**Background**

Small foundries with cold chamber die casting machines of 125 to 400 t still have a worker lift each hot casting out with tongs. They need a swing-arm manipulator that stands beside the machine, reaches into the open die, grips the biscuit, pulls the casting off the ejector pins and sets it down behind. They buy one with each casting machine, compare prices closely and service it with their own fitters. The maker is a machine builder working in welded plate, with a small machine shop.

**Goals**

- Carry castings of 4 kg.
- Grip biscuits of 40, 50, 60 and 70 mm diameter.
- Pull along the die's opening direction over 150 mm: 450 N in normal use, up to 1,400 N when a casting sticks.
- Adjust by hand over 200 mm in that direction for different dies.
- Reach 1,000 mm in front of the base's centre line. The grip's height may vary by 20 mm over the last 300 mm of the way in.
- Turn the casting flat and release it at least 400 mm behind the centre line.
- Take no more than 12 s per casting.
- Let the die close only when the casting is proved to be out.

**Constraints**

- 200 a year, to sell at about EUR 9,000.
- No patterns, moulds or press tools can be paid for. Two fitters do the assembly.
- Feet no wider than 550 mm in the reach direction. No part of the machine may pass 700 mm behind the centre line, where an aisle runs.
- At most 300 kg, for the foundry's stacker.
- Bolted to a plinth with M16 anchors.
- 380 V three-phase and air at 0.5 MPa.
- Release-agent spray, metal dust and hot castings.
- If air or power fails, arm and wrist must stay where they are and the jaws must keep hold.

---

**What sets the size**

The 4 kg payload is small. The hard case is a stuck casting at full reach: 1,400 N sideways at the jaws, 1.12 m from the driven pivot, or 1,565 N m. This load sizes links, slide and wrist. Weight and speed size the motor and the wrist's cylinder.

**Getting in level and out upright**

1. **Four-bar linkage.** A single pivoted arm moves its tip vertically as it comes level, so it cannot slide into a die. A parallelogram keeps the arm level, but 1,400 mm of travel needs links of at least 700 mm, and the withdrawn arm would lie across the aisle. Unequal links do both jobs: front link 480 mm, rear link 378 mm, 235 mm between their pivots on the arm. The grip reaches 1,113 mm forward. Over the last 380 mm its height stays between about 781 and 790 mm, though the arm dips up to 10 degrees on the way. At the other end the arm stands at 89 degrees, and its tail sweeps no further back than about 612 mm.

2. **Link sections.** I estimate that the front link takes up to 1,350 N m of the sideways moment. Its 55 x 40 x 6 mm S355 tube has a section modulus of 10.0 cm³, which gives 135 MPa. The rear link, 45 x 45 x 4 mm in S235, sees an estimated 820 N m: 820 / 7.68 cm³ = 107 MPa. At the rim of the vent hole in its rear wall this can triple to about 320, above the steel's 235, so the hole must move to the middle of the top wall, where sideways bending is near nil. The three idle pivots each have two 32006 X taper roller bearings, since they must resist twisting out of plane.

**One motor, the rest air**

3. **Swing drive.** The price allows one electric axis, and swing needs it because it must ramp and hold. A 0.75 kW, 1,400 rpm brake motor drives a 60:1 worm gearbox and a 40/64 spur pair, 96:1 in all. The link turns at 1,400 / 96 = 14.6 rpm, or 87 degrees/s. The motor's 5.1 N m x 96 at 63 % efficiency gives 310 N m. By estimated masses, gravity asks at most about 230 N m, with the arm upright. A worm alone would have to carry the whole 310 N m, above its 200 N m rating; behind the spur pair it carries 194, with hardly any margin. The 460 N m peak loads it to 1.44 times its rating, for moments only. The gearbox maker has yet to confirm both for this duty; otherwise a larger gearbox is needed.

4. **Stops.** Two M27 absorbers with stop collars end the swing, one struck by each link.

**Pull-off and die setting on the same bars**

5. **Slide.** A 63 mm cylinder gives 3,117 mm² x 0.5 MPa = 1,560 N, about 1,400 N after friction. It pushes the carriage through 150 mm. Its anchor moves another 200 mm on a Tr20x4 screw, whose 4 degree lead holds by friction. The 250 mm carriage plus 350 mm of travel fits between end plates 630 mm apart, with 10 and 20 mm left at the ends.

6. **Bars.** Round bars need accurate bores in the end plates and bushing blocks, which are quick to machine; two profile rails would need two more long milled seats. At 50 mm diameter a bar sees about 550 N m / 12.3 cm³ = 45 MPa. A 30 mm bar would bend 7.7 times as much. They stand 284 mm apart, which keeps the feet to 482 mm.

**A wrist to hold against the pull**

7. **Hinge with links near dead centre.** A rotary actuator would need 1,400 N x 0.398 m = 557 N m to resist the pull. Instead, a 50 mm cylinder draws two links to 8 degrees short of dead centre. In motion the drive gives at least 30 N m before friction. The casting (16 N m) and the wrist itself (about 10) ask for 26, a thin margin. Straight, the cylinder alone holds about 210 N m. Beyond that, friction in the bronze fork's guide must help. The links carry 557 / 0.0387 = 14.4 kN, so leaf and links are 42CrMo4.

8. **Gripper.** A 63 mm compact cylinder spreads the fingers' tails through two toggles. A flat jaw meets a cradle with two pads; jaw and pads are serrated across the pull. Moving the riser from under the cradle to under its screw heads makes room for the larger biscuits. The body is aluminium, to keep weight off the wrist.

**Proof and safe stops**

9. **Die release.** The die may close only with the arm out, "holding" on, "open" off, and an infrared sensor having seen the casting pass. The last three must each have shown their other state as the empty arm went in, so a cut lead keeps the die open.

10. **Loss of supply.** The motor's 4 N m spring brake holds 4 x 96 = 384 N m at the link, against gravity's 230 or so. A double check valve shuts air into both wrist chambers, and another keeps the gripper's air.

11. **Cables and hoses.** The control cabinet stands outside the guard, away from spray, and takes no share of the 300 kg. Its two cables and the air hose plug in at the rear end plate and roll in loops to the carriage. Steel conduits lead the arm's four air tubes and two switch leads into and out of the hollow front link. The gripper's tubes have 68 mm of slack at the wrist.

**Making 200 a year without tooling**

- Housing, base, cheeks and end plates: mostly laser-cut plate. Bearing seats are bored after welding, housing bores in one holding from the back, so weld distortion does not reach the bearings.
- Links, arm and forearm: sawn tube. Both ends of a link are bored in one holding, which keeps its pivots parallel.
- Covers and cabinet: 1.5 mm DC01, laser-cut and bent where needed, with a flat 2 mm top cover. The gripper's two covers are aluminium.
- Shafts and pins: turned 42CrMo4. Gears: hobbed 16MnCr5, case hardened.
- Wrist and gripper pieces: mostly milled, with holes reamed together where they must align.
- Bought: gearmotor, bearings, cylinders, absorbers, valves, sensors, lead screw and rail. Foundry fitters can replace these from catalogues, except the lead screw, whose ends are machined.

**Assembly and service**

1. On trestles, fit the rear end plate, rail, anchor and cylinder to the welded base.
2. Thread the bushing blocks on the bars and close with the front plate. Then screw down the carriage plate, so the bars align the blocks.
3. Build shaft and gear into the housing, pick the shim, and bolt the housing on.
4. Fit absorbers, front link, then the arm with wrist, gripper and rear link.
5. Fit the gearmotor, cabinet and valves. Pull in tubes, set the wrist's heel screw with air on, and aim the sensor.

The top cover draws off forwards to reach slide and floor anchors. A side panel opens the gear space, and windows under the arm cover reach the wrist's ports.

**Check against the brief**

- 4 kg: met by calculation for the swing at steady speed, 310 N m against about 230; the torque for its ramps has to be worked out. The wrist has only 30 N m against 26 and is to be tested, as is the jaws' hold on a casting whose weight hangs to one side of the biscuit.
- Biscuits of 40 to 70 mm: 60 and 70 met, with the riser moved: they touch 20 and 23 mm from the cradle's middle, and the pads' faces span 18 to 26. Those of 40 and 50 touch the pads only at their inner edges, and one of 40 also reaches the cradle's floor, so their hold is to be tested.
- 450 N pull: to be tested. By estimate the jaws pass 540 N on a 70 mm biscuit and the wrist cylinder holds about 530 N.
- 1,400 N pull: missed above 40 mm biscuits, where the jaws slip first. Before release the cradle needs a lip that hooks behind the biscuit on its die side, so that the pull no longer hangs on the serrations. Whether the ejectors leave room for it, and whether the biscuit tilts on it, has to be tried on the dies. At 40 mm, and with the lip at every size, it is to be tested, since the wrist relies on guide friction of about 0.09. Greased bronze can give less, so the wrist also needs a latch that takes the pull, which isn't in the model yet. The rim of the front link's gland hole has no margin at full reach: an estimated 300 to 370 MPa against 355. The regulator normally limits the pull to 450 N, but a stuck casting needs more, so before release the hole must move to the middle of one of the tube's 40 mm wide walls, where sideways bending at its rim is at most half as high. The stress there, with the link's twist and the swing's own bending, which is highest in these walls, has to be worked out, and the conduit needs a new path. The model still lacks the lip and has the hole and the conduit in their old places. The bushings' 4.8 kN each is to be checked against their rating.
- Pull stroke 150 mm and setting 200 mm: met.
- Reach and level path: met, 1,113 mm and about 10 mm.
- Release 400 mm behind, flat: distance met, about 470 mm; flatness met, within about 2 degrees. The new lip will lie under the turned biscuit, so whether the casting drops clear when the jaws open is to be tested.
- 12 s: to be tested; the motions add up to about 6 s at full speed, before ramps and waiting.
- Die closes only with the casting out: provided by four signals; to be tested.
- Feet 550 mm: met, 482. Aisle 700 mm: met, about 612.
- M16 anchors, 380 V and 0.5 MPa air: met, with four 18 mm holes, a 380 V motor and cylinders sized at 0.5 MPa.
- Spray, dust and heat: sealed bearings, covered slide and IP55 motor; to be tested.
- 300 kg: 260 kg estimated, to be weighed.
- Holding on lost supply: swing met by calculation; wrist and jaws to be tested.
- 200 a year without tooling: met; every made piece is cut, bent, rolled, welded or machined. Whether two fitters can assemble that many is to be timed.
- EUR 9,000: not costed; parts and hours have to be priced before release. One motor, air axes, laser-cut plate and stock tube serve it.

design.py (build123d, millimetres) builds the pieces and their assembly, and ends with product, the parts list, where each made piece names the folder of its shop programs. Its other words: bodies: what moves as one, the first standing still; joins: how the copies of a body hold; joints: a tree, each at 0 in the pose drawn; holds_by: the pair that keeps a setting, or hand, or load; stops: copies that meet at the end of a range; loops: pins that close a linkage; couples: gears, screws, belts and cables; followers: pushed along until they touch; springs: their two ends; cables: drawn only; order: each copy with the way it comes from, and how far; show: about six seconds of the product at work; stands: false if it is held, hung or bolted down; mounted: what a wall, door or bench holds; yearly: how many are made in a year; spec: the ratings, loads, sizes and flows of such a product; drives: what moves each axis; tools: tool points with their payload; unit: two parts of one bought reducer or screw. Part 1 of 5:

FILE: design.py
"""Linkage extractor for a cold chamber die casting machine.

X points to the die, Y along the guide bars, Z up; the origin lies on the floor under the middle of the housing's face.
"""
import math
from functools import cache

from build123d import *


RIGHT, LEFT, BACK, FRONT, UP, DOWN = (1, 0, 0), (-1, 0, 0), (0, 1, 0), (0, -1, 0), (0, 0, 1), (0, 0, -1)
PITCH = {3: 0.5, 4: 0.7, 5: 0.8, 6: 1, 8: 1.25, 10: 1.5}
CORE = {3: 2.5, 4: 3.3, 5: 4.2, 6: 5, 8: 6.8, 10: 8.5}
CLEAR = {3: 3.4, 4: 4.5, 5: 5.5, 6: 6.6, 8: 9, 10: 11}
SINK = {4: 8, 5: 9.5, 6: 11, 8: 14}
SHEET, BEND_R = 1.5, 1.5
LEAD_IN = 0.5
SHIM, TAIL_SHIM = 1, 3  # DIN 988 rings, picked at assembly to make up what the weldments are off
SLIP = 0.02  # comes off a shaft that slides into an H7 bore
PRESS = 0.02  # comes off the seat of a dowel or bearing


def polar(centre, radius, angle):
    return (centre[0] + radius * math.cos(math.radians(angle)), centre[1] + radius * math.sin(math.radians(angle)))


def heading(a, b):
    return math.degrees(math.atan2(b[1] - a[1], b[0] - a[0]))


def apex(a, ra, b, rb):
    """The point ra from a and rb from b, to the left of the line from a to b."""
    d = math.dist(a, b)
    return polar(a, ra, heading(a, b) + math.degrees(math.acos((ra**2 + d**2 - rb**2) / (2 * ra * d))))


def bolt_circle(centre, d, first=45):
    return [polar(centre, d / 2, first + 90 * k) for k in range(4)]


def grid(us, vs):
    return [(u, v) for u in us for v in vs]


def at_x(x, points):
    return [(x, y, z) for y, z in points]


def at_y(y, points):
    return [(x, y, z) for x, z in points]


def at_z(z, points):
    return [(x, y, z) for x, y in points]


# Base
SLIDE_FRONT, SLIDE_REAR, SLIDE_HALF = -240, 430, 172
SLIDE_MID = (SLIDE_FRONT + SLIDE_REAR) / 2
FOOT_T, FOOT_DEPTH, FOOT_HALF, FOOT_EAR, FOOT_INSET = 15, 175, 215, 241, 55
ANCHOR_HOLE, ANCHOR_X, ANCHOR_WAY = 18, 98, 36  # M16 floor anchors, drilled, set and tightened from above through the bed
FRONT_ANCHORS, REAR_ANCHORS = (grid((-ANCHOR_X, ANCHOR_X), [inset]) for inset in (25, 37))
SKID_X, SKID_T, SKID_TOP, SKID_NOSE = 129.5, 25, 66, 34
REAR_FOOT_HALF = SKID_X + SKID_T / 2
CROSS_H, CROSS_T, CROSS_INSET = 40, 12, 20
BED_T, SKIM = 15, 1  # the seats of end plates, rail and bush blocks are milled this deep
BED_TOP = SKID_TOP + BED_T - SKIM
DRAIN_D, DRAINS = 7, grid((-158, 158), (SLIDE_MID - 270, SLIDE_MID, SLIDE_MID + 270))  # they let the die spray out
END_T, END_TOP = 20, 208
END_YS = (SLIDE_FRONT + END_T / 2, SLIDE_REAR - END_T / 2)
END_SCREW_XS, COUNTERSINK = (-160, -95, -32, 32, 95, 160), 13.6
BAR_X, BAR_Z, BAR_D, BAR_END_D = 142, 126, 50, 47  # ground shafting as sold
BAR_SHOULDER = END_T + 0.3  # leaves end play, which set screws take up
TOP_COVER_T, TOP_COVER_HALF, TOP_COVER_OVER = 2, 194, 22
TOP_COVER_SCREW_XS = (-100, 100)  # with no tabs at the rear it draws off to the front
TAB_W, TAB_LEG, TAB_SCREW_Z = 16, 20, 195
SIDE_COVER_X, SIDE_COVER_Z, SIDE_COVER_STEP, SIDE_COVER_LIP = 197, (81, 171), 17, 10
SIDE_SCREW_INSET, SIDE_SCREW_ZS = 7, (94, 158)

# Die setting and pull-off
SETTING_RANGE, PULL_STROKE = (-160, 40), 150
SCREW_AT, SCREW_D, SCREW_LEAD, JOURNAL_D = (-22, 126), 20, 4, 12
BEARING_SPIGOT, BEARING_FLANGE, BEARING_FLATS, BEARING_FLANGE_T, BEARING_NOSE = 22, 42, 32, 6, 22
BEARING_SCREWS = grid((-12.5, 12.5), (-9, 9))
PLAIN_BUSH_D, PLAIN_BUSH_L, PLAIN_BUSH_FLANGE = 14, 12, 20
WHEEL_HUB_Y, WHEEL_HUB_L, WHEEL_D, SLEEVE_D = -346, 16, 54, 17
SLEEVE_L = SLIDE_FRONT - BEARING_NOSE - 1.2 - WHEEL_HUB_Y
PULL_AT, PULL_NOSE_D, PULL_L = (53, 146), 45, 245
FLOW_CONTROL_D, FLOW_CONTROL_H, BANJO_H, BANJO_L = 18, 26, 13, 26  # G1/4. The tail's port is axial, so its fitting follows the barrel through the end plate and ends 5 short of the hood
HOOD_W, HOOD_H, HOOD_DEPTH, HOOD_FLANGE = 98, 76, 108, 11
HOOD_SCREWS = grid((-33.5, 33.5), (-44.5, 44.5))
ANCHOR_Y, ANCHOR_T, ANCHOR_FOOT_T, ANCHOR_FOOT_L = 90, 15, 12, 141
NUT_D, NUT_FLANGE_T, NUT_CIRCLE = 30, 8, 39
ANCHOR_BORES = (PULL_NOSE_D + 0.2, NUT_D + 0.5)
RAIL_X, RAIL_Y, RAIL_L, RAIL_H = -70, ANCHOR_Y - 170, 380, 17.5
RAIL_SCREWS = [(RAIL_X, RAIL_Y + 10 + 60 * k) for k in range(7)]
RUNNER_YS, RUNNER_L, RUNNER_W, RUNNER_H = (ANCHOR_Y + 48.5, ANCHOR_Y + 128.5), 77, 44, 30  # two blocks take the couple between cylinder and lead nut
RUNNER_SCREWS = grid((-16, 16), (-18, 18))  # size 20 profile rail block, 32 x 36
ANCHOR_SCREWS = [(x, y + runner) for runner in RUNNER_YS for x, y in RUNNER_SCREWS]
STOP_SCREWS = [(RAIL_X - 17, y + end + way * (RUNNER_L + 13) / 2) for y, end, way in zip(RUNNER_YS, SETTING_RANGE, (-1, 1))]
SLIDE_GLAND_AT = (95, 114)

# Inlets on the rear end plate
INLET_AT, INLET_BOX, INLET_WALL, INLET_EAR = (-113, 144), (94, 104, 70), 4, 11.5
INLET_XS, SOCKET_DROP, GLAND_RISE, INLET_SCREWS = (-23, 23), 28, 32, grid((-36, 36), (-59, 59))
SOCKET_D, SOCKET_SCREWS = 30, grid((-16, 16), (-16, 16))
REGULATOR_AT, AIR_UNIT_SCREWS, AIR_UNIT_L, OUTLET_X, BASE_EARTH_AT = (-15, 135), [(-20, 0), (20, 0)], 46, -34, (-52, 188)

# Carriage
CARRIAGE_HALF, CARRIAGE_Y, CARRIAGE_Z, CARRIAGE_T = 219, (-50, 200), 185, 15
CARRIAGE_TOP, CARRIAGE_SEAT, CARRIAGE_SEAT_HALF = CARRIAGE_Z + CARRIAGE_T, CARRIAGE_Z + SKIM, 190
BLOCK_W, BLOCK_L, BLOCK_BORE = 76, 70, 62  # for the ball bushing KH5070
BLOCKS = grid((-BAR_X, BAR_X), (CARRIAGE_Y[0] + BLOCK_L / 2, CARRIAGE_Y[1] - BLOCK_L / 2))
BLOCK_SCREWS = grid((-24, 24), (-18, 18))
LUG_Y, LUG_T, LUG_W, LUG_HOLE, LUG_SCREW_XS = 178, 20, 60, 17, (-18, 18)

# Four-bar linkage: the front link is driven at D, the rear link idles at A. Both ends of each link are bored in one holding, after welding
A, D = (-115, 481), (107, 299)
FRONT_L, FRONT_ANGLE, REAR_L, REAR_ANGLE = 480, 123.5, 378, 136.5
B, C = polar(A, REAR_L, REAR_ANGLE), polar(D, FRONT_L, FRONT_ANGLE)
FRONT_STOP, REAR_STOP = 161, 38
REACH_ANGLE = heading(D, apex(polar(A, REAR_L, REAR_STOP), math.dist(B, C), D, FRONT_L))
SWING_RANGE = (math.ceil(10 * (FRONT_ANGLE - FRONT_STOP)) / 10, math.floor(10 * (FRONT_ANGLE - REACH_ANGLE)) / 10)
FRONT_W, FRONT_T, FRONT_Y, REAR_W, REAR_Y = 55, 40, -28, 45, 52.5
FRONT_WALL, FRONT_CORNER, REAR_WALL = 6, 7, 4  # the slide's full pull on a stuck casting bends the front link with 1350 N m at full reach
CLAMP_D, BOSS_D, BOSS_L, COPE_START = 64, 66, 57, 19
WELD_BEVEL = FRONT_WALL - 1  # the clamp boss leaves no land for a fillet on the front tube's rear wall, so that wall is bevelled and welded through
PIVOT_BORE, CONE_W, CUP_W, PIVOT_CLIP_T = 55, 17, 13, 2  # two 32006 X bearings back to back, their cups on DIN 472 clips
PIVOT_SPACER_L, SPACER_COLLAR, BOSS_INSET = 25, (54, 17), 1  # the spacer is faced to preload its pair, and its collar centres it for the pin
PIVOT_STACK, CLIP_GROOVE = 2 * CONE_W + PIVOT_SPACER_L, PIVOT_CLIP_T + 0.15
CLIP_ZS = (CONE_W, PIVOT_STACK - CONE_W - PIVOT_CLIP_T)
CLIP_GROOVES = [(z, z + CLIP_GROOVE) for z in (CLIP_ZS[0] + PIVOT_CLIP_T - CLIP_GROOVE, CLIP_ZS[1])]
PIN_D, PIN_SHANK, WASHER_D, WASHER_T, END_THREAD, PULLER_THREAD = 30, 36, 38, 5, 18, 12
REAR_SEAT = 55  # of the rear pin's sleeve; it lets the boring head's holder in, to reach the face plate
CAP_T, REAR_CAP_D, REAR_CAP_CIRCLE, ARM_CAP_D, ARM_CAP_CIRCLE = 6, 70, 58, 52, 38
TAIL_HEAD_D, TAIL_HEAD_T, TAIL_RECESS = 35, 3, (20, 16)
CLAMP_Y, CLAMP_L, CLAMP_SLIT, CLAMP_SCREW_R, CLAMP_SEAT = -6, 54, 2, 26, 8
CLAMP_SCREW_ZS, CLAMP_NOTCH = (11, 27, 43), 10
STRIKER_AT, STRIKER_L, STRIKER_W, STRIKER_H, SEAT_L, SEAT_T = 253, 44, 30, 11, 55, 5
STRIKER_SCREW_XS, STRIKER_SCREW_SEAT = (-14, 14), 3.7
REAR_STRIKER_X, REAR_STRIKER_T, REAR_STRIKER_SCREW_XS, REAR_STRIKER_SINK = (298, 349), 6, (304, 315), 9.2
LINK_GLAND_AT, ELBOW_AT, ELBOW_R, ELBOW_L, ELBOW_ANGLE = 72, 388, 17, 34, 50  # the elbow lies behind the link

# Housing
HOUSING_HALF, HOUSING_TOP, HOUSING_DEPTH, HOUSING_R = 203, 580, 160, 140
PLATE_T, WALL_T, ROOF_T, GUARD_T = 15, 6, 12, 3
INNER_Y = (PLATE_T, HOUSING_DEPTH - PLATE_T)
INNER_HALF = HOUSING_HALF - WALL_T
NOTCH_TOP, NOTCH_R, RAIL_TOP, RAIL_BEVEL = 215, 3, 233, 4
SLOT_Y, SLOT_END_X, SLOT_END_Z = 88, 55, 355  # the slot that the rear link swings in
HOUSING_SCREW_X, HOUSING_SCREW_YS, HOUSING_DOWEL_Y = 208, (32, 80, 128), 56
DOOR_WAY = ((30, 135), (252, 535))
PANEL_Y, PANEL_Z = (18, 148), (236, 551)
PANEL_SCREWS = grid((32, 133), (244, 543))
GUARD_Y = SLOT_Y - GUARD_T - 1
FACE_GLAND_AT, LOOM_HOLE_AT, LOOM_HOLE, LOOM_D, EARTH_AT, GUARD_WAY = (8, 246), (-120, 243), 25, 13, (-150, 430), 80
GLAND_THREAD, GLAND_PITCH, GLAND_L, CONDUIT_D = 20, 1.5, 18, 16

# Swing drive
MODULE, GEAR_TEETH, PINION_TEETH, BACKLASH, WORM_RATIO = 2.5, 64, 40, 0.1, 60
PINION_AT = (D[0] - 120, D[1] + 50)
GEAR_Y, GEAR_W, GEAR_HUB_D, GEAR_HUB_L, GEAR_SET_ANGLES, PINION_Y, PINION_W = 105, 35, 75, 15, (135, 225), 104, 46
SHAFT_END_Y, SHAFT_D, SHAFT_SEAT_D, GEAR_BORE, SHAFT_COLLAR_D, STUB_D, STUB_END_Y = -74, 40, 45, 50, 56, 12, 192
FRONT_BEARING, REAR_BEARING, SEAL = (45, 75, 16), (40, 68, 15), (45, 62, 8)  # 6009, 6008, DIN 3760
REAR_BEARING_Y, RING_D, RING_L, FRONT_SEAT = 146, 95, 20, FRONT_BEARING[1] - PRESS / 2
LINK_KEY, GEAR_KEY, PINION_KEY, OUTPUT_KEY = (12, 8, 56), (14, 9, 45), (12, 8, 40), (8, 7, 80)  # DIN 6885 A
KEY_DEPTH = {8: 4, 12: 5, 14: 5.5}
LINK_KEY_Y, GEAR_KEY_Y, STUB_FLAT = -38, GEAR_Y + (GEAR_W - GEAR_HUB_L) / 2 - 1, 19
PINION_BORE, PINION_SHRINK, PINION_COLLAR_D, PINION_NECK_D, PINION_BEARING_Y = 40, 0.04, 52, 38, 154  # shrunk on, with a 6009 beside it
CARTRIDGE_D, CARTRIDGE_FLANGE, CARTRIDGE_T, CARTRIDGE_CIRCLE, CARTRIDGE_WAY = 78, 106, 12, 92, 22
ENCODER_EAR = 35
HOME_R, HOME_ANGLE, HOME_GAP, HOME_HOLE, HOME_HOLE_R = 65, 60, 1, 16, 62
ADAPTOR_SIZE, ADAPTOR_T, ADAPTOR_SPIGOT, ADAPTOR_SPIGOT_L, ADAPTOR_SINK = (140, 204), 30, 136, 8, 18
ADAPTOR_SCREWS, ADAPTOR_PLAY = grid((-25, 25), (-91, 91)), 0.2  # the backlash is set within the spigot's play
GEARBOX_SPIGOT, GEARBOX_CIRCLE, GEARBOX_HALF, WORM_OFFSET, OUTPUT_D, OUTPUT_L = 95, 115, 57, 75, 28, 120  # size 75 worm gearbox
GEARBOX_Y = HOUSING_DEPTH + ADAPTOR_T + GEARBOX_HALF
MOTOR_Z, MOTOR_D, MOTOR_L, BRAKE_L = 112.5, 158, 215, 85  # IEC frame 80 B14
MOTOR_AT = (PINION_AT[0] - WORM_OFFSET, GEARBOX_Y)

# Shock absorbers, M27x1.5
ABSORBER_D, ABSORBER_PITCH, ABSORBER_STROKE, COLLAR_L, MOUNT_T, MOUNT_W = 27, 1.5, 16, 35, 10, 47
UPPER_AT_LINK, ABSORBER_TOP, PLUNGER_HEAD = 335, 19, 9
LOWER_AT = polar(polar(D, STRIKER_AT, FRONT_STOP), FRONT_W / 2 + SEAT_T + STRIKER_H + COLLAR_L, FRONT_STOP + 90)
UPPER_AT = polar(polar(A, UPPER_AT_LINK, REAR_STOP), REAR_W / 2 + REAR_STRIKER_T + COLLAR_L, REAR_STOP - 90)
ANGLE_LEG, ANGLE_T, ANGLE_X, GUSSET_T = 50, 8, (-24, 38), 6
ANGLE_SCREWS = grid((-17, 23), (-32, -50))
LOWER_SCREWS, UPPER_SCREWS = grid((-18, 18), (-14, 9)), grid((-18.5, 18.5), (-18.5, 18.5))
BRACKET_X, BRACKET_H, BRACKET_BEVEL, BRACKET_SCREW_XS = (112, 216), 30, 4, (126, 150)

# Cabinet and motor hood
CABINET_REAR, CABINET_BOTTOM, CABINET_TOP, CABINET_FLANGE, DOOR_FLANGE = 378.5, 217, 575, 32, 20
CABINET_FLOOR = CABINET_BOTTOM + SHEET
CABINET_MID = (CABINET_BOTTOM + CABINET_TOP) / 2
CABINET_SCREWS = grid((-178, 178), (CABINET_MID - 110, CABINET_MID, CABINET_MID + 110))
DOOR_SCREWS = grid((-191, 191), (CABINET_MID + 20, CABINET_MID + 160))
SILL_SCREWS = [(x, 2 * CABINET_MID - z) for x, z in DOOR_SCREWS]
MOTOR_HOOD_X, MOTOR_HOOD_Y, MOTOR_HOOD_TOP, MOTOR_HOOD_FLANGE = (-203, 10), (HOUSING_DEPTH + 2, 330), 795, 20
MOTOR_HOOD_SCREWS = [(x, 342) for x in (-175, -96.5, -18)]
RATING_PLATE, RATING_PLATE_AT, RATING_PLATE_T, RIVETS, RIVET_D = (75, 50), (328, 542), 0.8, [(-33, 0), (33, 0)], 2
AIR_AT = (REGULATOR_AT[0] + OUTLET_X, 330)
MOTOR_GLAND_AT, SIGNAL_GLAND_AT = ((INLET_AT[0] + x, 354) for x in INLET_XS)
CABINET_GLAND_AT = (SLIDE_GLAND_AT[0], 290)
SIGNAL_BOX_AT, SIGNAL_BOX_SCREWS, SIGNAL_BOX_H, SIGNAL_PORTS = (131, 488), [(0, -74), (0, 74)], 60, grid((-18, 18), (-45, -15, 15, 45)) + [(0, 0)]
FLOOR_STUD_AT, PLATE_STUD_AT = (-160, 335), (-165, 280)
MANIFOLD_AT, MANIFOLD_SCREWS, VALVE_Z = (-145, 255), [(-40, 0), (40, 0)], CABINET_FLOOR + 37
PULL_REGULATOR_AT, PULL_REGULATOR_PORT, BONNET_D, BONNET_PITCH = (5, VALVE_Z), (20, -38), 30, 1.5
FITTING_D, FITTING_PITCH, FITTING_THREAD, FITTING_L, FITTING_SEAT = 13.16, 1.337, 8, 14, 11  # G1/4

# Casting sensor: from the top of the motor hood it looks past the gripper at the casting's body, as the front link passes 146 degrees. It is aimed for each die
SENSOR_AT, SENSOR_HEIGHT, SENSOR_BEARING, SENSOR_RISE = (-50, 300), 35, -60, 38
SENSOR_D, SENSOR_ENDS, SENSOR_PLUG_L, HOLDER_HALF, HOLDER_FOOT_T, HOLDER_SCREWS = 18, (-25, 35), 25, 9, 5, [(-20, 0), (20, 0)]
ROOF_GLAND_AT, ROOF_GLAND_D, ROOF_GLAND_H = (-65, 364), 12, 22

# Box arm; Y and Z count from its axis
ARM_Y, ARM_Z = -20, 828
ARM_TAIL, ARM_W, ARM_H, ARM_WALL = -425, 80, 95, 3
NOSE_PLATE_X, NOSE_PLATE_T, NOSE_WEB_T, NOSE_FRONT, NOSE_W, NOSE_H = 112, 12, 6, 152, 84, 98
NOSE_X = NOSE_PLATE_X + NOSE_PLATE_T + NOSE_WEB_T
NOSE_FLOOR = NOSE_X - 0.5
NOSE_SCREWS = grid((-17, 28), (-41.5, 41.5))
CHEEK_T, CHEEK_LOBE, CHEEK_ARCH, WEB_H, TAIL_TUBE = 10, 33, 140, 52, (42, 5)
CHEEK_YS = (ARM_Y - ARM_W / 2, ARM_Y + ARM_W / 2 - CHEEK_T)
CHEEK_GAP = ARM_W - 2 * CHEEK_T
SKIRT_DROP, COVER_PLAY = 8, 0.5
NOSE_WEB = (ARM_W / 2 - COVER_PLAY, ARM_H / 2 - 2 * COVER_PLAY)  # half its width and height, under the cover
COVER_RETURN = 30  # the cover's far edge
COVER_SCREWS = [(x, 0) for x in (-395, -178, -55, 85)]
SERVICE_WINDOW, SERVICE_WINDOW_XS = (70, 52), (-125, 0)  # over the wrist cylinder's ports
LOCK_VALVE_X, LOCK_VALVE, LOCK_VALVE_WINDOW = -240, (44, 26, 32), (64, 34)  # it shuts the wrist's air in when its pilots are vented
LOCK_VALVE_SCREWS, LOCK_VALVE_PORT_YS, LOCK_VALVE_PORT_Z, PUSH_IN_L = [(-16, 0), (16, 0)], (-7, 7), 20, 8
NAMEPLATE, NAMEPLATE_AT = (126, 62), (-156, 2)
ARM_GLAND_X = -343

# Wrist: a hinge at the near edge of the nose. A cylinder in the arm draws two links towards dead centre, and they clamp the leaf's heel screw on the nose.
# They stand 8 degrees short when it touches, with 0.28 of lift left: 0.11 takes up the play of guide and bushes, and the rest presses the heel with 1.9 kN
# and follows wear. The heel screw is set with air on
KNUCKLE_R, KNUCKLE_GAP, LEAF_H, HINGE_PIN_D = 10, 53, 68, 12
HINGE = (NOSE_FRONT - KNUCKLE_R, -NOSE_W / 2 + KNUCKLE_R)
WRIST_STROKE, WRIST_TURN, WRIST_LEVER, WRIST_LUG_ANGLE, WRIST_LUG_R, WRIST_LUG_T = 75, 90, 39, 165, 9.5, 13.6
WRIST_LUG_ROOT, LEAF_FILLET = -5, 8.5
HEEL_AT, HEEL_SCREW_L = (33, 0), 35
WRIST_LINK_L, WRIST_LINK_R, WRIST_LINK_T, WRIST_LINK_Z, WRIST_PIN_D, FORK_Y = 28.2, 9, 6, 6.9, 10, 6
EYE_BUSH_D, EYE_BUSH_PLAY, LEVER_BUSH_L, LINK_PIN_L = 12, 0.04, 12, 26
WRIST_LUG, TURNED_LUG = (polar(HINGE, WRIST_LEVER, WRIST_LUG_ANGLE - turn) for turn in (0, WRIST_TURN))
FORK_PIN, TURNED_FORK_PIN = ((x + math.sqrt(WRIST_LINK_L**2 - (FORK_Y - y) ** 2), FORK_Y) for x, y in (WRIST_LUG, TURNED_LUG))
WRIST_TRAVEL = TURNED_FORK_PIN[0] - FORK_PIN[0]  # the heel seats before the piston does
WRIST_FORK_L, WRIST_FORK_NOSE, WRIST_FORK_SLOT, WRIST_FORK_HALF, WRIST_FORK_H, WRIST_FORK_GAP = 58, 8.5, 42, 12, 40, 26.2
GUIDE_X, GUIDE_WALL, GUIDE_Y, GUIDE_H, GUIDE_SLOT, GUIDE_R, GUIDE_PLAY, PIN_WAY = 22, 18, (-16, 28), 56, 42, 10.5, 0.05, 11
WRIST_NOSE_D, WRIST_NOSE_L, WRIST_ROD_THREAD, WRIST_PITCH = 30, 27, 16, 1.5
WRIST_NUT_T, WRIST_SHOULDER_X = 8, GUIDE_X - 10  # the cylinder is turned until its ports look up, within 0.75 of this place, and locked by its nut
PORT_D, PORT_PITCH, PORT_R, PORT_ELBOW_H, PORT_ELBOW_L = 9.7, 0.907, 28, 12, 17  # G1/8; the elbows go in through the arm's windows
TUBE_WAY_Y, TUBE_WAY_Z, TUBE_WAY_CORNER, TUBE_WAY_ROUND = (-19, -3), (9, 19), 4.5, 2  # the gripper's tubes bend over the rounded rear mouths as the wrist turns
FOREARM_W, FOREARM_WALL, ROOT_FLANGE_T, FLANGE_T = 45, 4, 8, 6
FOREARM_BORE = (FOREARM_WALL - FOREARM_W / 2, FOREARM_W / 2 - FOREARM_WALL)
FOREARM_SCREWS, FOREARM_SCREW_SEAT = grid([-9], (-28.5, 28.5)) + grid([31], (-16, 16)), 12  # from behind the leaf, clear of the welds
FOREARM_DOWELS, DOWEL_D = grid([10], (-28.5, 28.5)), 5
FOREARM_WINDOW, FOREARM_WINDOW_X = (50, 26), 90  # in its far wall, to plug in the gripper's tubes

GRIP_CYLINDER_X, GRIP_CYLINDER_L, GRIP_SQUARE, GRIP_STROKE = 293, 79, 75, 20
GRIP_BOLTS = grid((-30, 30), (-30, 30))  # 63 mm compact cylinder
GRIP_BASE_X, GRIP_BASE_T = GRIP_CYLINDER_X + GRIP_CYLINDER_L, 12
GRIP_X = GRIP_BASE_X + GRIP_BASE_T  # the gripper's own X counts from here
GRIP_GAP, GRIP_CHEEK_T, GRIP_LUG_L = 30, 10, 13
GRIP_EDGE = [(0, 38), (33, 38), (57, 50.5), (96, 50.5), (100, 45)]
GRIP_CHEEK_SCREWS, GRIP_COVER_XS, GRIP_COVER_END = [(7, -21), (7, 21)], (17, 76), 83
GRIP_CHEEK_DOWELS, CHEEK_DOWEL_DEPTH = [(7, -30), (7, 30)], 5.3  # they carry the cheeks
TIE_X, TIE_HALF, TIE_SCREWS = (72, GRIP_EDGE[-1][0]), 20, grid((78, 94), (-13, 13))  # it closes the cheeks to a box between the fingers' pivots; screwed from the far side
TIE_SINK, TIE_THREAD, TIE_CORE = 6, 7.1, 8.2
FINGER_PIVOT, FINGER_OPEN, FINGER_TAIL, FINGER_W = (86, 37), 16, (-28, 3), 29.6
FINGER_HUB, FINGER_L, FINGER_T, FINGER_PIN_D, FINGER_SCREW_XS = 12, 74, 8, 10, (55, 67)
TOGGLE_L, TOGGLE_R, TOGGLE_T, TOGGLE_PIN_D, FORK_W, YOKE_PIN_Z, PIN_PLAY = 35.5, 7, 10, 6, 10.4, 7.5, 0.05
TAIL_PIN = polar(polar(FINGER_PIVOT, FINGER_TAIL[0], FINGER_OPEN), FINGER_TAIL[1], FINGER_OPEN + 90)
YOKE_PIN = (TAIL_PIN[0] - math.sqrt(TOGGLE_L**2 - (TAIL_PIN[1] - YOKE_PIN_Z) ** 2), YOKE_PIN_Z)
YOKE_L, YOKE_W = 23, 29  # its length counts from its back to its pins
YOKE_FORK_X, FINGER_FORK_X, ROD_WAY = -TOGGLE_R - 0.5, FINGER_TAIL[0] + TOGGLE_R + 3, 22
JAW_X, JAW_W, JAW_T, JAW_STEP, RISER_H = (41, 92), 30, 13, 4, 14
CRADLE_X, CRADLE_HALF, CRADLE_T, CRADLE_WING, CRADLE_ANGLE = 70, 23, 6, 20, 42
PAD_W, PAD_H, PAD_AT = 11, 10, 13
TOOTH_PITCH, TOOTH_DEPTH = 3, 1.25  # serrations of jaw and pads, across the pull
TOOTH_YS = [TOOTH_PITCH * k - JAW_W / 2 for k in range(JAW_W // TOOTH_PITCH + 1)]
PAYLOAD_KG = 4


# Sketches and features
def facing(way, point=(0, 0, 0)):
    """A place whose Z points the given way."""
    return Location(Plane(point, x_dir=BACK if abs(way[0]) > 0.999 else Vector(RIGHT) - Vector(way) * way[0], z_dir=way))


def turned_at(centre, y, angle):
    """A place in the plane of the linkage, with X at the given angle and Y along the guide bars."""
    return Pos(centre[0], y, centre[1]) * Rot(0, -angle, 0)


def outline(points):
    """A face through (u, v) corners; a third number rounds that corner."""
    area = sum(a[0] * b[1] - a[1] * b[0] for a, b in zip(points, points[1:] + points[:1]))
    face = Face(Wire.make_polygon([p[:2] for p in (points if area > 0 else points[::-1])]))
    for u, v, r in (p for p in points if len(p) > 2):
        face = face.fillet_2d(r, [min(face.vertices(), key=lambda c: math.dist((c.X, c.Y), (u, v)))])
    return face


def mirrored(half):
    """The corners of an outline that is symmetric about u = 0, from its right half."""
    return half + [(-p[0], *p[1:]) for p in reversed(half)]


def rounded_box(u, v, r):
    return outline([(u[0], v[0], r), (u[1], v[0], r), (u[1], v[1], r), (u[0], v[1], r)])


def lathe_section(points):
    """Half a section about Z through (radius, z) corners; a third number chamfers that corner."""
    corners = []
    for before, p, after in zip(points[-1:] + points[:-1], points, points[1:] + points[:1]):
        corners += [polar(p, p[2], heading(p, q)) for q in (before, after)] if len(p) > 2 else [p]
    return Plane.XZ * outline(corners)


def ring_section(outer, inner, z0, z1, c=LEAD_IN):
    edge = (c,) if c else ()
    return lathe_section([(inner / 2, z0, *edge), (outer / 2, z0, *edge), (outer / 2, z1, *edge), (inner / 2, z1, *edge)])


def folded(points, t=SHEET, r=BEND_R):
    """The section of a bent sheet: one skin runs through the points, and the metal lies to its left."""
    ways = [heading(a, b) for a, b in zip(points, points[1:])]
    near, far = [points[0]], [polar(points[0], t, ways[0] + 90)]
    for p, a, b in zip(points[1:], ways, ways[1:]):
        turn = (b - a + 180) % 360 - 180
        near.append((*p, r + t if turn > 0 else r))
        far.append((*polar(p, t / math.cos(math.radians(turn / 2)), a + turn / 2 + 90), r if turn > 0 else r + t))
    return outline(near + [points[-1], polar(points[-1], t, ways[-1] + 90)] + far[::-1])


def tube_section(w, h, wall, corner=None):
    corner = corner or 1.5 * wall
    outer = rounded_box((-w / 2, w / 2), (-h / 2, h / 2), corner)
    return outer - rounded_box((wall - w / 2, w / 2 - wall), (wall - h / 2, h / 2 - wall), corner - wall)


def gear_section(teeth):
    """Involute teeth of 20 degrees, one of them on +X."""
    pitch = MODULE * teeth / 2
    base, root, tip = pitch * math.cos(math.radians(20)), pitch - 1.25 * MODULE, pitch + MODULE
    involute = lambda r: math.degrees(math.tan(a := math.acos(base / r)) - a)
    half = lambda r: math.degrees((math.pi * MODULE - BACKLASH) / 4 / pitch) + involute(pitch) - involute(max(r, base))
    edges, step = [], 360 / teeth  # the hob's tip rounds the roots to 0.6; they are drawn sharp
    for k in range(teeth):
        flank = lambda side, mid: [polar((0, 0), r, mid + side * half(r)) for r in (root, pitch - 0.2 * MODULE, tip)]
        rising, falling = flank(-1, k * step), flank(1, k * step)[::-1]
        edges += [Edge.make_three_point_arc(*rising), Edge.make_three_point_arc(rising[-1], polar((0, 0), tip, k * step), falling[0]),
                  Edge.make_three_point_arc(*falling), Edge.make_three_point_arc(falling[-1], polar((0, 0), root, (k + 0.5) * step), flank(-1, (k + 1) * step)[0])]
    return Face(Wire(edges))


def from_side(face, y0, y1, mode=Mode.ADD):
    """Extrudes a sketch in X and Z from y0 to y1."""
    extrude(Plane.XZ.offset(-y0) * face, amount=y1 - y0, dir=BACK, mode=mode)


def from_end(face, x0, x1, mode=Mode.ADD):
    """Extrudes a sketch in Y and Z from x0 to x1."""
    extrude(Plane.YZ.offset(x0) * face, amount=x1 - x0, dir=RIGHT, mode=mode)


def from_top(face, z0, z1, mode=Mode.ADD):
    """Extrudes a sketch in X and Y from z0 to z1."""
    extrude(Plane.XY.offset(z0) * face, amount=z1 - z0, dir=UP, mode=mode)


def block(x, y, z, mode=Mode.ADD):
    with Locations((x[0], y[0], z[0])):
        Box(x[1] - x[0], y[1] - y[0], z[1] - z[0], align=Align.MIN, mode=mode)


def stud(way, points, d, height):
    with Locations(*[facing(way, p) for p in points]):
        Cylinder(d / 2, height, align=(Align.CENTER, Align.CENTER, Align.MIN))


def drill(way, points, d, depth):
    """Holes whose mouths look the given way."""
    with Locations(*[facing(way, p) for p in points]):
        Cylinder(d / 2, depth, align=(Align.CENTER, Align.CENTER, Align.MAX), mode=Mode.SUBTRACT)


def tap(way, points, m, depth):
    """Blind threads, drilled three pitches deeper."""
    drill(way, points, m, depth)
    drill(way, points, CORE[m], depth + 3 * PITCH[m])


def sink(way, points, m, through, depth=None):
    """Counterbored holes for cap screws."""
    drill(way, points, CLEAR[m], through)
    drill(way, points, SINK[m], depth or m + 0.5)


def seat(way, points, d, depth):
    """Bores that fit, with a lead-in."""
    drill(way, points, d, depth)
    with Locations(*[facing(way, p) for p in points]):
        Cone(d / 2, d / 2 + LEAD_IN, LEAD_IN, align=(Align.CENTER, Align.CENTER, Align.MAX), mode=Mode.SUBTRACT)


def keyseat(key, shaft_d, z):
    """A DIN 6885 seat on the +X side of a shaft along Z."""
    with BuildSketch(Plane.YZ.offset(shaft_d / 2 - KEY_DEPTH[key[0]]), mode=Mode.PRIVATE) as slot:
        with Locations((0, z)):
            SlotOverall(key[2], key[0], rotation=90)
    extrude(slot.sketch, amount=key[1], dir=RIGHT, mode=Mode.SUBTRACT)


def keyway_top(key, bore):
    return bore / 2 + key[1] - KEY_DEPTH[key[0]] + 0.3


def keyway(key, bore, end, start=0):
    block((0, keyway_top(key, bore)), (-key[0] / 2, key[0] / 2), (start, end), Mode.SUBTRACT)


def moved(points, centre):
    return [(centre[0] + u, centre[1] + v) for u, v in points]


def inside(place, points):
    """Points of a placed frame, in the frame outside it."""
    return [tuple((place * Pos(p)).position) for p in points]


# Frames
ARM = Pos(0, ARM_Y, ARM_Z)
GRIPPER = ARM * Pos(GRIP_X, 0, 0)
SIDES = [GRIPPER, GRIPPER * Rot(180, 0, 0)]  # the gripper's upper and lower half
FINGERS = [side * turned_at(FINGER_PIVOT, 0, FINGER_OPEN) for side in SIDES]
CRADLE = FINGERS[1] * Pos(CRADLE_X, 0, FINGER_HUB - FINGER_T - RISER_H) * Rot(180, 0, 0)
WINGS = [Rot(0, 0, turn) * turned_at((CRADLE_HALF, 0), 0, CRADLE_ANGLE) * Pos(PAD_AT, 0, 0) for turn in (0, 180)]
FRONT_LINK, REAR_LINK = turned_at(D, FRONT_Y, FRONT_ANGLE), turned_at(A, REAR_Y, REAR_ANGLE)
LOWER, UPPER = turned_at(LOWER_AT, FRONT_Y, FRONT_STOP - 180), turned_at(UPPER_AT, REAR_Y, REAR_STOP)
STRIKER = FRONT_LINK * Pos(STRIKER_AT, 0, FRONT_W / 2 + SEAT_T)
BOSS_YS = (REAR_Y + PIVOT_STACK / 2, REAR_Y + PIVOT_STACK / 2, CHEEK_YS[0] + CHEEK_T + PIVOT_STACK)  # where the bearings at A, B and C end at the back
BOSSES = [facing(FRONT, (p[0], y, p[1])) for p, y in zip((A, B, C), BOSS_YS)]
MESH = heading(D, PINION_AT)
PINION_ANGLE = MESH + 180 + 180 / PINION_TEETH + (MESH - FRONT_ANGLE) * GEAR_TEETH / PINION_TEETH
GEARBOX = Pos(PINION_AT[0], GEARBOX_Y, PINION_AT[1])
WRIST_CYLINDER = ARM * facing(RIGHT, (WRIST_SHOULDER_X, FORK_Y, 0))
WRIST_LINK = ARM * Pos(*WRIST_LUG, 0) * Rot(0, 0, heading(WRIST_LUG, FORK_PIN))
ELBOW = FRONT_LINK * facing(BACK, (ELBOW_AT, FRONT_T / 2, 0)) * Rot(0, 0, -ELBOW_ANGLE)


def on_shaft(centre, y, angle):
    """A place whose Z runs to the back from y, with its key side X at the given angle."""
    return turned_at(centre, y, angle) * Rot(-90, 0, 0)


def key_place(centre, y, angle, key, shaft_d):
    return on_shaft(centre, y, angle) * Pos(shaft_d / 2 - KEY_DEPTH[key[0]], 0, 0)


CLAMP = turned_at(D, CLAMP_Y, FRONT_ANGLE) * Rot(90, 0, 0)


# Base
def make_rear_foot():
    with BuildPart() as foot:
        block((-REAR_FOOT_HALF, REAR_FOOT_HALF), (0, FOOT_DEPTH), (0, FOOT_T))
        drill(UP, at_z(FOOT_T, REAR_ANCHORS), ANCHOR_HOLE, FOOT_T)
    return foot.part


def make_front_foot():
    with BuildPart() as foot:
        from_top(outline(mirrored([(FOOT_EAR - 6, 0), (FOOT_EAR, 8), (FOOT_EAR, 50), (FOOT_EAR - 6, 60), (FOOT_HALF, 66, 5),
                                   (FOOT_HALF, FOOT_DEPTH - 10), (FOOT_HALF - 10, FOOT_DEPTH)])), 0, FOOT_T)
        drill(UP, at_z(FOOT_T, FRONT_ANCHORS), ANCHOR_HOLE, FOOT_T)
    return foot.part


def make_skid():
    end = SLIDE_REAR - SLIDE_MID
    notch = end - FOOT_INSET
    with BuildPart() as skid:
        from_end(outline(mirrored([(notch - FOOT_DEPTH - 0.5, 0), (notch - FOOT_DEPTH - 0.5, FOOT_T), (notch + 0.5, FOOT_T), (notch + 0.5, 0),
                                   (notch + 7, 0), (end, SKID_NOSE), (end, SKID_TOP)])), -SKID_T / 2, SKID_T / 2)
    return skid.part


def make_cross_bar():
    with BuildPart() as bar:
        Box(2 * SKID_X - SKID_T, CROSS_T, CROSS_H)
    return bar.part


ANCHOR_WAYS = [(x, SLIDE_FRONT + FOOT_INSET + y) for x, y in FRONT_ANCHORS] + [(x, SLIDE_REAR - FOOT_INSET - y) for x, y in REAR_ANCHORS]
BED_SEATS = [((-SLIDE_HALF, SLIDE_HALF), (SLIDE_FRONT, SLIDE_FRONT + END_T + 2)), ((-SLIDE_HALF, SLIDE_HALF), (SLIDE_REAR - END_T - 2, SLIDE_REAR)), ((RAIL_X - 25, RAIL_X + 12), (SLIDE_FRONT, SLIDE_REAR))]


def make_bed_plate():
    with BuildPart() as bed:
        block((-SLIDE_HALF, SLIDE_HALF), (SLIDE_FRONT, SLIDE_REAR), (0, BED_T))
        for x, y in BED_SEATS:
            block(x, y, (BED_T - SKIM, BED_T), Mode.SUBTRACT)
        with Locations(*[facing(DOWN, p) for p in at_z(0, grid(END_SCREW_XS, END_YS))]):
            CounterSinkHole(CLEAR[6] / 2, COUNTERSINK / 2, BED_T, counter_sink_angle=90)
        drill(UP, at_z(BED_T, RAIL_SCREWS), 5, BED_T)
        drill(UP, at_z(BED_T, STOP_SCREWS), 8, BED_T)
        drill(UP, at_z(BED_T, ANCHOR_WAYS), ANCHOR_WAY, BED_T)
        drill(UP, at_z(BED_T, DRAINS), DRAIN_D, BED_T)
    return bed.part


def end_plate_features(outer, inner):
    """What both end plates have; outer and inner are the Y of their faces."""
    inward = 1 if inner > outer else -1
    block((-SLIDE_HALF, SLIDE_HALF), (0, END_T), (BED_TOP, END_TOP))
    seat((0, inward, 0), at_y(inner, [(-BAR_X, BAR_Z), (BAR_X, BAR_Z)]), BAR_END_D, END_T)
    tap(DOWN, [(x, END_T / 2, BED_TOP) for x in END_SCREW_XS], 6, 18)
    for way in (LEFT, RIGHT):
        tap(way, at_x(way[0] * SLIDE_HALF, grid([outer + inward * SIDE_SCREW_INSET], SIDE_SCREW_ZS)), 4, 8)


def make_front_end_plate():
    with BuildPart() as plate:
        end_plate_features(0, END_T)
        for way in (LEFT, RIGHT):
            tap(way, [(way[0] * SLIDE_HALF, END_T / 2, TAB_SCREW_Z)], 4, 8)
        from_side(Pos(*PULL_AT) * rounded_box((-43, 43), (-37, 37), 12), 0, END_T, Mode.SUBTRACT)  # passes the cylinder's tail, with its tube in a corner
        seat(FRONT, at_y(0, [SCREW_AT]), BEARING_SPIGOT, END_T)
        tap(FRONT, at_y(0, moved(BEARING_SCREWS, SCREW_AT)), 4, 9)
        tap(FRONT, at_y(0, moved(HOOD_SCREWS, PULL_AT)), 3, 8)
    return plate.part


def make_rear_end_plate():
    with BuildPart() as plate:
        end_plate_features(END_T, 0)
        for way in (LEFT, RIGHT):
            drill(way, [(way[0] * SLIDE_HALF, END_T / 2, BAR_Z)], 6, SLIDE_HALF - BAR_X)
        tap(UP, [(x, END_T / 2, END_TOP) for x in TOP_COVER_SCREW_XS], 4, 8)
        drill(BACK, at_y(END_T, [SLIDE_GLAND_AT]), GLAND_THREAD, END_T)
        tap(BACK, at_y(END_T, moved(INLET_SCREWS, INLET_AT) + moved(AIR_UNIT_SCREWS, REGULATOR_AT)), 4, 11)
        tap(BACK, at_y(END_T, [BASE_EARTH_AT]), 5, 9)
    return plate.part


def make_guide_bar():
    half, end, r = SLIDE_REAR - SLIDE_MID, (BAR_END_D - SLIP) / 2, BAR_D / 2
    with BuildPart() as bar:
        revolve(lathe_section([(0, -half), (end, -half, 1), (end, BAR_SHOULDER - half), (r, BAR_SHOULDER - half, LEAD_IN),
                               (r, half - BAR_SHOULDER, LEAD_IN), (end, half - BAR_SHOULDER), (end, half, 1), (0, half)]), Axis.Z)
    return bar.part


def make_top_cover():
    with BuildPart() as cover:
        with BuildSketch():
            RectangleRounded(2 * TOP_COVER_HALF, SLIDE_REAR - SLIDE_FRONT + 2 * TOP_COVER_OVER, 3)
        extrude(amount=TOP_COVER_T)
        drill(UP, [(x, END_YS[1] - SLIDE_MID, TOP_COVER_T) for x in TOP_COVER_SCREW_XS], CLEAR[4] + 1, TOP_COVER_T)
    return cover.part


def make_cover_tab():
    with BuildPart() as tab:
        from_side(folded([(TAB_LEG - 4, 0), (0, 0), (0, -TAB_LEG)]), -TAB_W / 2, TAB_W / 2)
        drill(RIGHT, [(SHEET, 0, TAB_SCREW_Z - END_TOP)], CLEAR[4], SHEET)
    return tab.part


LIP_HALF, LIP_BEND_Z = SLIDE_REAR - SLIDE_MID - SIDE_COVER_STEP - 2 * SHEET - BEND_R, SIDE_COVER_Z[1] - SHEET - BEND_R


def make_side_cover():
    end, out = SLIDE_REAR - SLIDE_MID, SIDE_COVER_X - SLIDE_HALF - SHEET
    step, top = end - SIDE_COVER_STEP - SHEET, SIDE_COVER_Z[1]
    with BuildPart() as cover:
        from_top(folded([(0, end), (0, step), (out, step), (out, -step), (0, -step), (0, -end)]), SIDE_COVER_Z[0], LIP_BEND_Z)
        from_side(folded([(out + SHEET, SIDE_COVER_Z[0]), (out + SHEET, top), (out + SHEET - SIDE_COVER_LIP, top)]), -LIP_HALF, LIP_HALF)
        drill(RIGHT, at_x(SHEET, grid((SIDE_SCREW_INSET - end, end - SIDE_SCREW_INSET), SIDE_SCREW_ZS)), CLEAR[4], SHEET)
    return cover.part


HOOD_WALL, HOOD_RIM, HOOD_FRONT = HOOD_H / 2 - SHEET, HOOD_H / 2 + HOOD_FLANGE, SHEET - HOOD_DEPTH


def make_cylinder_hood():
    with BuildPart() as hood:
        from_end(folded([(HOOD_FRONT, -HOOD_H / 2), (HOOD_FRONT, HOOD_WALL), (0, HOOD_WALL), (0, HOOD_RIM)]), -HOOD_W / 2, HOOD_W / 2)
        chamfer(hood.edges().filter_by(Axis.Y).group_by(Axis.Z)[-1], 4)
        drill(FRONT, at_y(-SHEET, [p for p in HOOD_SCREWS if p[1] > 0]), CLEAR[3], SHEET)
    return hood.part


def make_hood_floor():
    with BuildPart() as floor:
        from_end(folded([(0, -HOOD_RIM), (0, -HOOD_WALL), (HOOD_FRONT, -HOOD_WALL)]), -HOOD_W / 2, HOOD_W / 2)
        chamfer(floor.edges().filter_by(Axis.Y).group_by(Axis.Z)[0], 4)
        drill(FRONT, at_y(-SHEET, [p for p in HOOD_SCREWS if p[1] < 0]), CLEAR[3], SHEET)
    return floor.part


def make_hood_side():
    with BuildPart() as side:
        from_end(outline([(0, -HOOD_WALL), (0, HOOD_WALL), (HOOD_FRONT, HOOD_WALL, BEND_R), (HOOD_FRONT, -HOOD_WALL)]), -SHEET / 2, SHEET / 2)
    return side.part


# Die setting
def make_screw_bearing():
    bore, spigot, nose = PLAIN_BUSH_D / 2, (BEARING_SPIGOT - SLIP) / 2, PLAIN_BUSH_FLANGE / 2
    with BuildPart() as bearing:
        revolve(lathe_section([(bore, -END_T, LEAD_IN), (spigot, -END_T, LEAD_IN), (spigot, 0), (BEARING_FLANGE / 2, 0), (BEARING_FLANGE / 2, BEARING_FLANGE_T, LEAD_IN),
                               (nose, BEARING_FLANGE_T), (nose, BEARING_NOSE, LEAD_IN), (bore, BEARING_NOSE, LEAD_IN)]), Axis.Z)
        for y in ((BEARING_FLATS / 2, BEARING_FLANGE), (-BEARING_FLANGE, -BEARING_FLATS / 2)):
            block((-BEARING_FLANGE, BEARING_FLANGE), y, (0, BEARING_FLANGE_T), Mode.SUBTRACT)
        drill(UP, at_z(BEARING_FLANGE_T, BEARING_SCREWS), CLEAR[4], BEARING_FLANGE_T)
    return bearing.part


def make_wheel_sleeve():
    with BuildPart() as sleeve:
        revolve(ring_section(SLEEVE_D, JOURNAL_D + 0.2, 0, SLEEVE_L), Axis.Z)
    return sleeve.part

def make_anchor():
    left, right, shelf = RAIL_X - RUNNER_W / 2, PULL_AT[0] + 35, BED_TOP + RUNNER_H + 1
    with BuildPart() as anchor:
        from_side(outline([(left, shelf), (RAIL_X + 24, shelf, 3), (RAIL_X + 30, 98, 5), (right, 98, 8), (right, 180, 8), (20, 180, 8), (left, 138, 8)]), 0, ANCHOR_T)
        for centre, d in zip((PULL_AT, SCREW_AT), ANCHOR_BORES):
            seat(FRONT, at_y(0, [centre]), d, ANCHOR_T)
        drill(FRONT, at_y(0, bolt_circle(SCREW_AT, NUT_CIRCLE)), 5, ANCHOR_T)
    return anchor.part


def make_anchor_foot():
    start = ANCHOR_Y + ANCHOR_T
    with BuildPart() as foot:
        block((-RUNNER_W / 2, RUNNER_W / 2), (start, start + ANCHOR_FOOT_L), (0, ANCHOR_FOOT_T))
        drill(UP, at_z(ANCHOR_FOOT_T, ANCHOR_SCREWS), CLEAR[5], ANCHOR_FOOT_T)
    return foot.part


# Carriage
BLOCK_HOLES = [p for centre in BLOCKS for p in moved(BLOCK_SCREWS, centre)]
LUG_HOLES = [(PULL_AT[0] + x, LUG_Y + LUG_T / 2) for x in LUG_SCREW_XS]
HOUSING_HOLES = grid((-HOUSING_SCREW_X, HOUSING_SCREW_X), HOUSING_SCREW_YS)
HOUSING_DOWELS = [(-HOUSING_SCREW_X, HOUSING_DEPTH - HOUSING_DOWEL_Y), (HOUSING_SCREW_X, HOUSING_DOWEL_Y)]


def make_carriage_plate():
    with BuildPart() as plate:
        block((-CARRIAGE_HALF, CARRIAGE_HALF), CARRIAGE_Y, (0, CARRIAGE_T))
        block((-CARRIAGE_SEAT_HALF, CARRIAGE_SEAT_HALF), CARRIAGE_Y, (0, SKIM), Mode.SUBTRACT)
        sink(UP, at_z(CARRIAGE_T, BLOCK_HOLES + LUG_HOLES), 8, CARRIAGE_T)
        drill(UP, at_z(CARRIAGE_T, HOUSING_HOLES), CLEAR[8], CARRIAGE_T)
        seat(UP, at_z(CARRIAGE_T, HOUSING_DOWELS), 8 - PRESS, CARRIAGE_T)
    return plate.part


def make_bush_block():
    top = CARRIAGE_SEAT - BAR_Z
    with BuildPart() as bush_block:
        block((-BLOCK_W / 2, BLOCK_W / 2), (-BLOCK_W / 2, top), (-BLOCK_L / 2, BLOCK_L / 2))
        for way in (UP, DOWN):
            seat(way, [(0, 0, way[2] * BLOCK_L / 2)], BLOCK_BORE - PRESS, BLOCK_L)
        tap(BACK, at_y(top, BLOCK_SCREWS), 8, 16)
    return bush_block.part


def make_rod_lug():
    top = CARRIAGE_SEAT - PULL_AT[1]
    with BuildPart() as lug:
        block((-LUG_W / 2, LUG_W / 2), (0, LUG_T), (-21, top))
        drill(FRONT, [(0, 0, 0)], LUG_HOLE, LUG_T)
        tap(UP, [(x, LUG_T / 2, top) for x in LUG_SCREW_XS], 8, 16)
    return lug.part


# Housing
def housing_outline(corner):
    right = [(INNER_HALF, NOTCH_TOP, NOTCH_R), (INNER_HALF, CARRIAGE_TOP), (CARRIAGE_HALF, CARRIAGE_TOP), (CARRIAGE_HALF, RAIL_TOP - RAIL_BEVEL), (CARRIAGE_HALF - RAIL_BEVEL, RAIL_TOP), (HOUSING_HALF, RAIL_TOP)]
    return outline(right + [(HOUSING_HALF, HOUSING_TOP, 1), (-HOUSING_HALF, HOUSING_TOP, corner)] + [(-p[0], *p[1:]) for p in reversed(right)])


ANGLE_HOLES = [(x, z) for x, _, z in inside(LOWER, at_y(0, ANGLE_SCREWS))]
HOME_AT = polar(D, HOME_R, HOME_ANGLE)


def make_face_plate():
    with BuildPart() as plate:
        from_side(housing_outline(HOUSING_R), 0, PLATE_T)
        seat(FRONT, at_y(0, [A]), PIN_SHANK, PLATE_T)
        seat(FRONT, at_y(0, [D]), SEAL[1], PLATE_T)
        tap(FRONT, at_y(0, bolt_circle(A, REAR_CAP_CIRCLE, 0)), 4, 8)
        drill(FRONT, at_y(0, ANGLE_HOLES), 6, PLATE_T)
        drill(FRONT, at_y(0, [FACE_GLAND_AT]), GLAND_THREAD, PLATE_T)
    return plate.part


def make_back_plate():
    with BuildPart() as plate:
        from_side(housing_outline(1), -PLATE_T, 0)
        for centre, d in ((A, REAR_SEAT), (D, CARTRIDGE_D), (PINION_AT, ADAPTOR_SPIGOT)):
            seat(BACK, at_y(0, [centre]), d, PLATE_T)
        drill(BACK, at_y(0, moved(ADAPTOR_SCREWS, PINION_AT)), 8, PLATE_T)
        drill(BACK, at_y(0, bolt_circle(D, CARTRIDGE_CIRCLE, 0)), 6, PLATE_T)
        tap(BACK, at_y(0, CABINET_SCREWS + moved(SIGNAL_BOX_SCREWS, SIGNAL_BOX_AT)), 4, 9)
        drill(BACK, at_y(0, [HOME_AT]), 12, PLATE_T)  # M12x1
        drill(BACK, at_y(0, [LOOM_HOLE_AT]), LOOM_HOLE, PLATE_T)
        tap(BACK, at_y(0, [EARTH_AT]), 5, 9)
    return plate.part


def make_bearing_ring():
    bore = FRONT_SEAT / 2
    with BuildPart() as ring:
        revolve(lathe_section([(bore, 0), (RING_D / 2, 0), (RING_D / 2, RING_L, 1), (bore, RING_L, 1)]), Axis.Z)
    return ring.part


def make_housing_rail():
    half, y0 = (CARRIAGE_HALF - INNER_HALF) / 2, HOUSING_DEPTH / 2
    with BuildPart() as rail:
        block((-half, half), (INNER_Y[0] - y0, INNER_Y[1] - y0), (0, RAIL_TOP - CARRIAGE_TOP))
        chamfer(rail.edges().filter_by(Axis.Y).group_by(Axis.Z)[-1].sort_by(Axis.X)[-1], RAIL_BEVEL)
        tap(DOWN, [(0, y - y0, 0) for y in HOUSING_SCREW_YS], 8, 17)
        seat(DOWN, [(0, HOUSING_DOWEL_Y - y0, 0)], 8 + SLIP, 11)
        drill(DOWN, [(0, HOUSING_DOWEL_Y - y0, 0)], 7.8, 13)
    return rail.part


def make_right_wall():
    with BuildPart() as wall:
        block((0, WALL_T), INNER_Y, (RAIL_TOP, HOUSING_TOP))
        from_end(rounded_box(*DOOR_WAY, 8), 0, WALL_T, Mode.SUBTRACT)  # service opening
        drill(RIGHT, at_x(WALL_T, PANEL_SCREWS), 4, WALL_T)
    return wall.part


def make_left_wall():
    with BuildPart() as wall:
        from_end(outline([(INNER_Y[0], RAIL_TOP), (INNER_Y[1], RAIL_TOP), (INNER_Y[1], HOUSING_TOP - HOUSING_R), (SLOT_Y, HOUSING_TOP - HOUSING_R),
                          (SLOT_Y, SLOT_END_Z, 6), (INNER_Y[0], SLOT_END_Z)]), 0, WALL_T)
    return wall.part


def make_top_plate():
    left = HOUSING_R - HOUSING_HALF
    with BuildPart() as plate:
        from_top(outline([(SLOT_END_X, INNER_Y[0]), (INNER_HALF, INNER_Y[0]), (INNER_HALF, INNER_Y[1]), (left, INNER_Y[1]), (left, SLOT_Y), (SLOT_END_X, SLOT_Y, 6)]), -ROOF_T, 0)
        drill(UP, [(x, REAR_Y, 0) for x in BRACKET_SCREW_XS], 8, ROOF_T)
    return plate.part


def make_corner_guard():
    with BuildPart() as guard:
        with BuildSketch(Plane.XZ):
            Circle(HOUSING_R)
            Circle(HOUSING_R - GUARD_T, mode=Mode.SUBTRACT)
            Rectangle(HOUSING_R, HOUSING_R, align=(Align.MAX, Align.MIN), mode=Mode.INTERSECT)
        extrude(amount=INNER_Y[1] - SLOT_Y)
    return guard.part


def make_gear_guard():
    top, corner_x = HOUSING_TOP - ROOF_T, HOUSING_R - HOUSING_HALF
    with BuildPart() as guard:  # its hole at D passes the boring head and the front bearing
        from_side(outline([(-INNER_HALF, NOTCH_TOP), (INNER_HALF, NOTCH_TOP), (INNER_HALF, top), (corner_x, top), (corner_x, HOUSING_TOP - GUARD_T),
                           (-INNER_HALF, HOUSING_TOP - GUARD_T, HOUSING_R - WALL_T - 2)]), 0, GUARD_T)
        for centre, d in ((D, GUARD_WAY), (A, PIN_SHANK + 4), (LOOM_HOLE_AT, LOOM_HOLE)):
            drill(FRONT, at_y(0, [centre]), d, GUARD_T)
    return guard.part


def make_side_panel():
    with BuildPart() as panel:
        from_end(rounded_box(PANEL_Y, PANEL_Z, 2), 0, SHEET)
        drill(RIGHT, at_x(SHEET, PANEL_SCREWS), CLEAR[4], SHEET)
    return panel.part


# Swing drive
def make_main_shaft():
    """Z is the machine's Y. Its shoulders bear on the inner rings of both bearings."""
    end, journal, mid, stub = ((d - SLIP) / 2 for d in (SHAFT_D, SHAFT_SEAT_D, GEAR_BORE, STUB_D))
    front, gear, rear = PLATE_T + FRONT_BEARING[2], GEAR_Y + GEAR_W, REAR_BEARING_Y + REAR_BEARING[2]
    collar, tight = SHAFT_COLLAR_D / 2, (REAR_BEARING[0] + PRESS) / 2
    with BuildPart() as shaft:
        revolve(lathe_section([(0, SHAFT_END_Y + 3), (3, SHAFT_END_Y), (end, SHAFT_END_Y, 2.5), (end, CLAMP_Y), (journal, CLAMP_Y, 1), (journal, front), (mid, front, LEAD_IN), (mid, gear),
                               (collar, gear), (collar, gear + 3), (tight + 4, gear + 3), (tight + 4, REAR_BEARING_Y), (tight, REAR_BEARING_Y), (tight, rear, 1),
                               (stub, rear), (stub, STUB_END_Y, LEAD_IN), (0, STUB_END_Y)]), Axis.Z)
        keyseat(LINK_KEY, SHAFT_D, LINK_KEY_Y)
        keyseat(GEAR_KEY, GEAR_BORE, GEAR_KEY_Y)
        block((STUB_D / 2 - 1, STUB_D), (-STUB_D, STUB_D), (STUB_END_Y - STUB_FLAT, STUB_END_Y), Mode.SUBTRACT)  # flat for the encoder
    return shaft.part


GEAR_SET_WAYS = [(*polar((0, 0), 1, angle), 0) for angle in GEAR_SET_ANGLES]
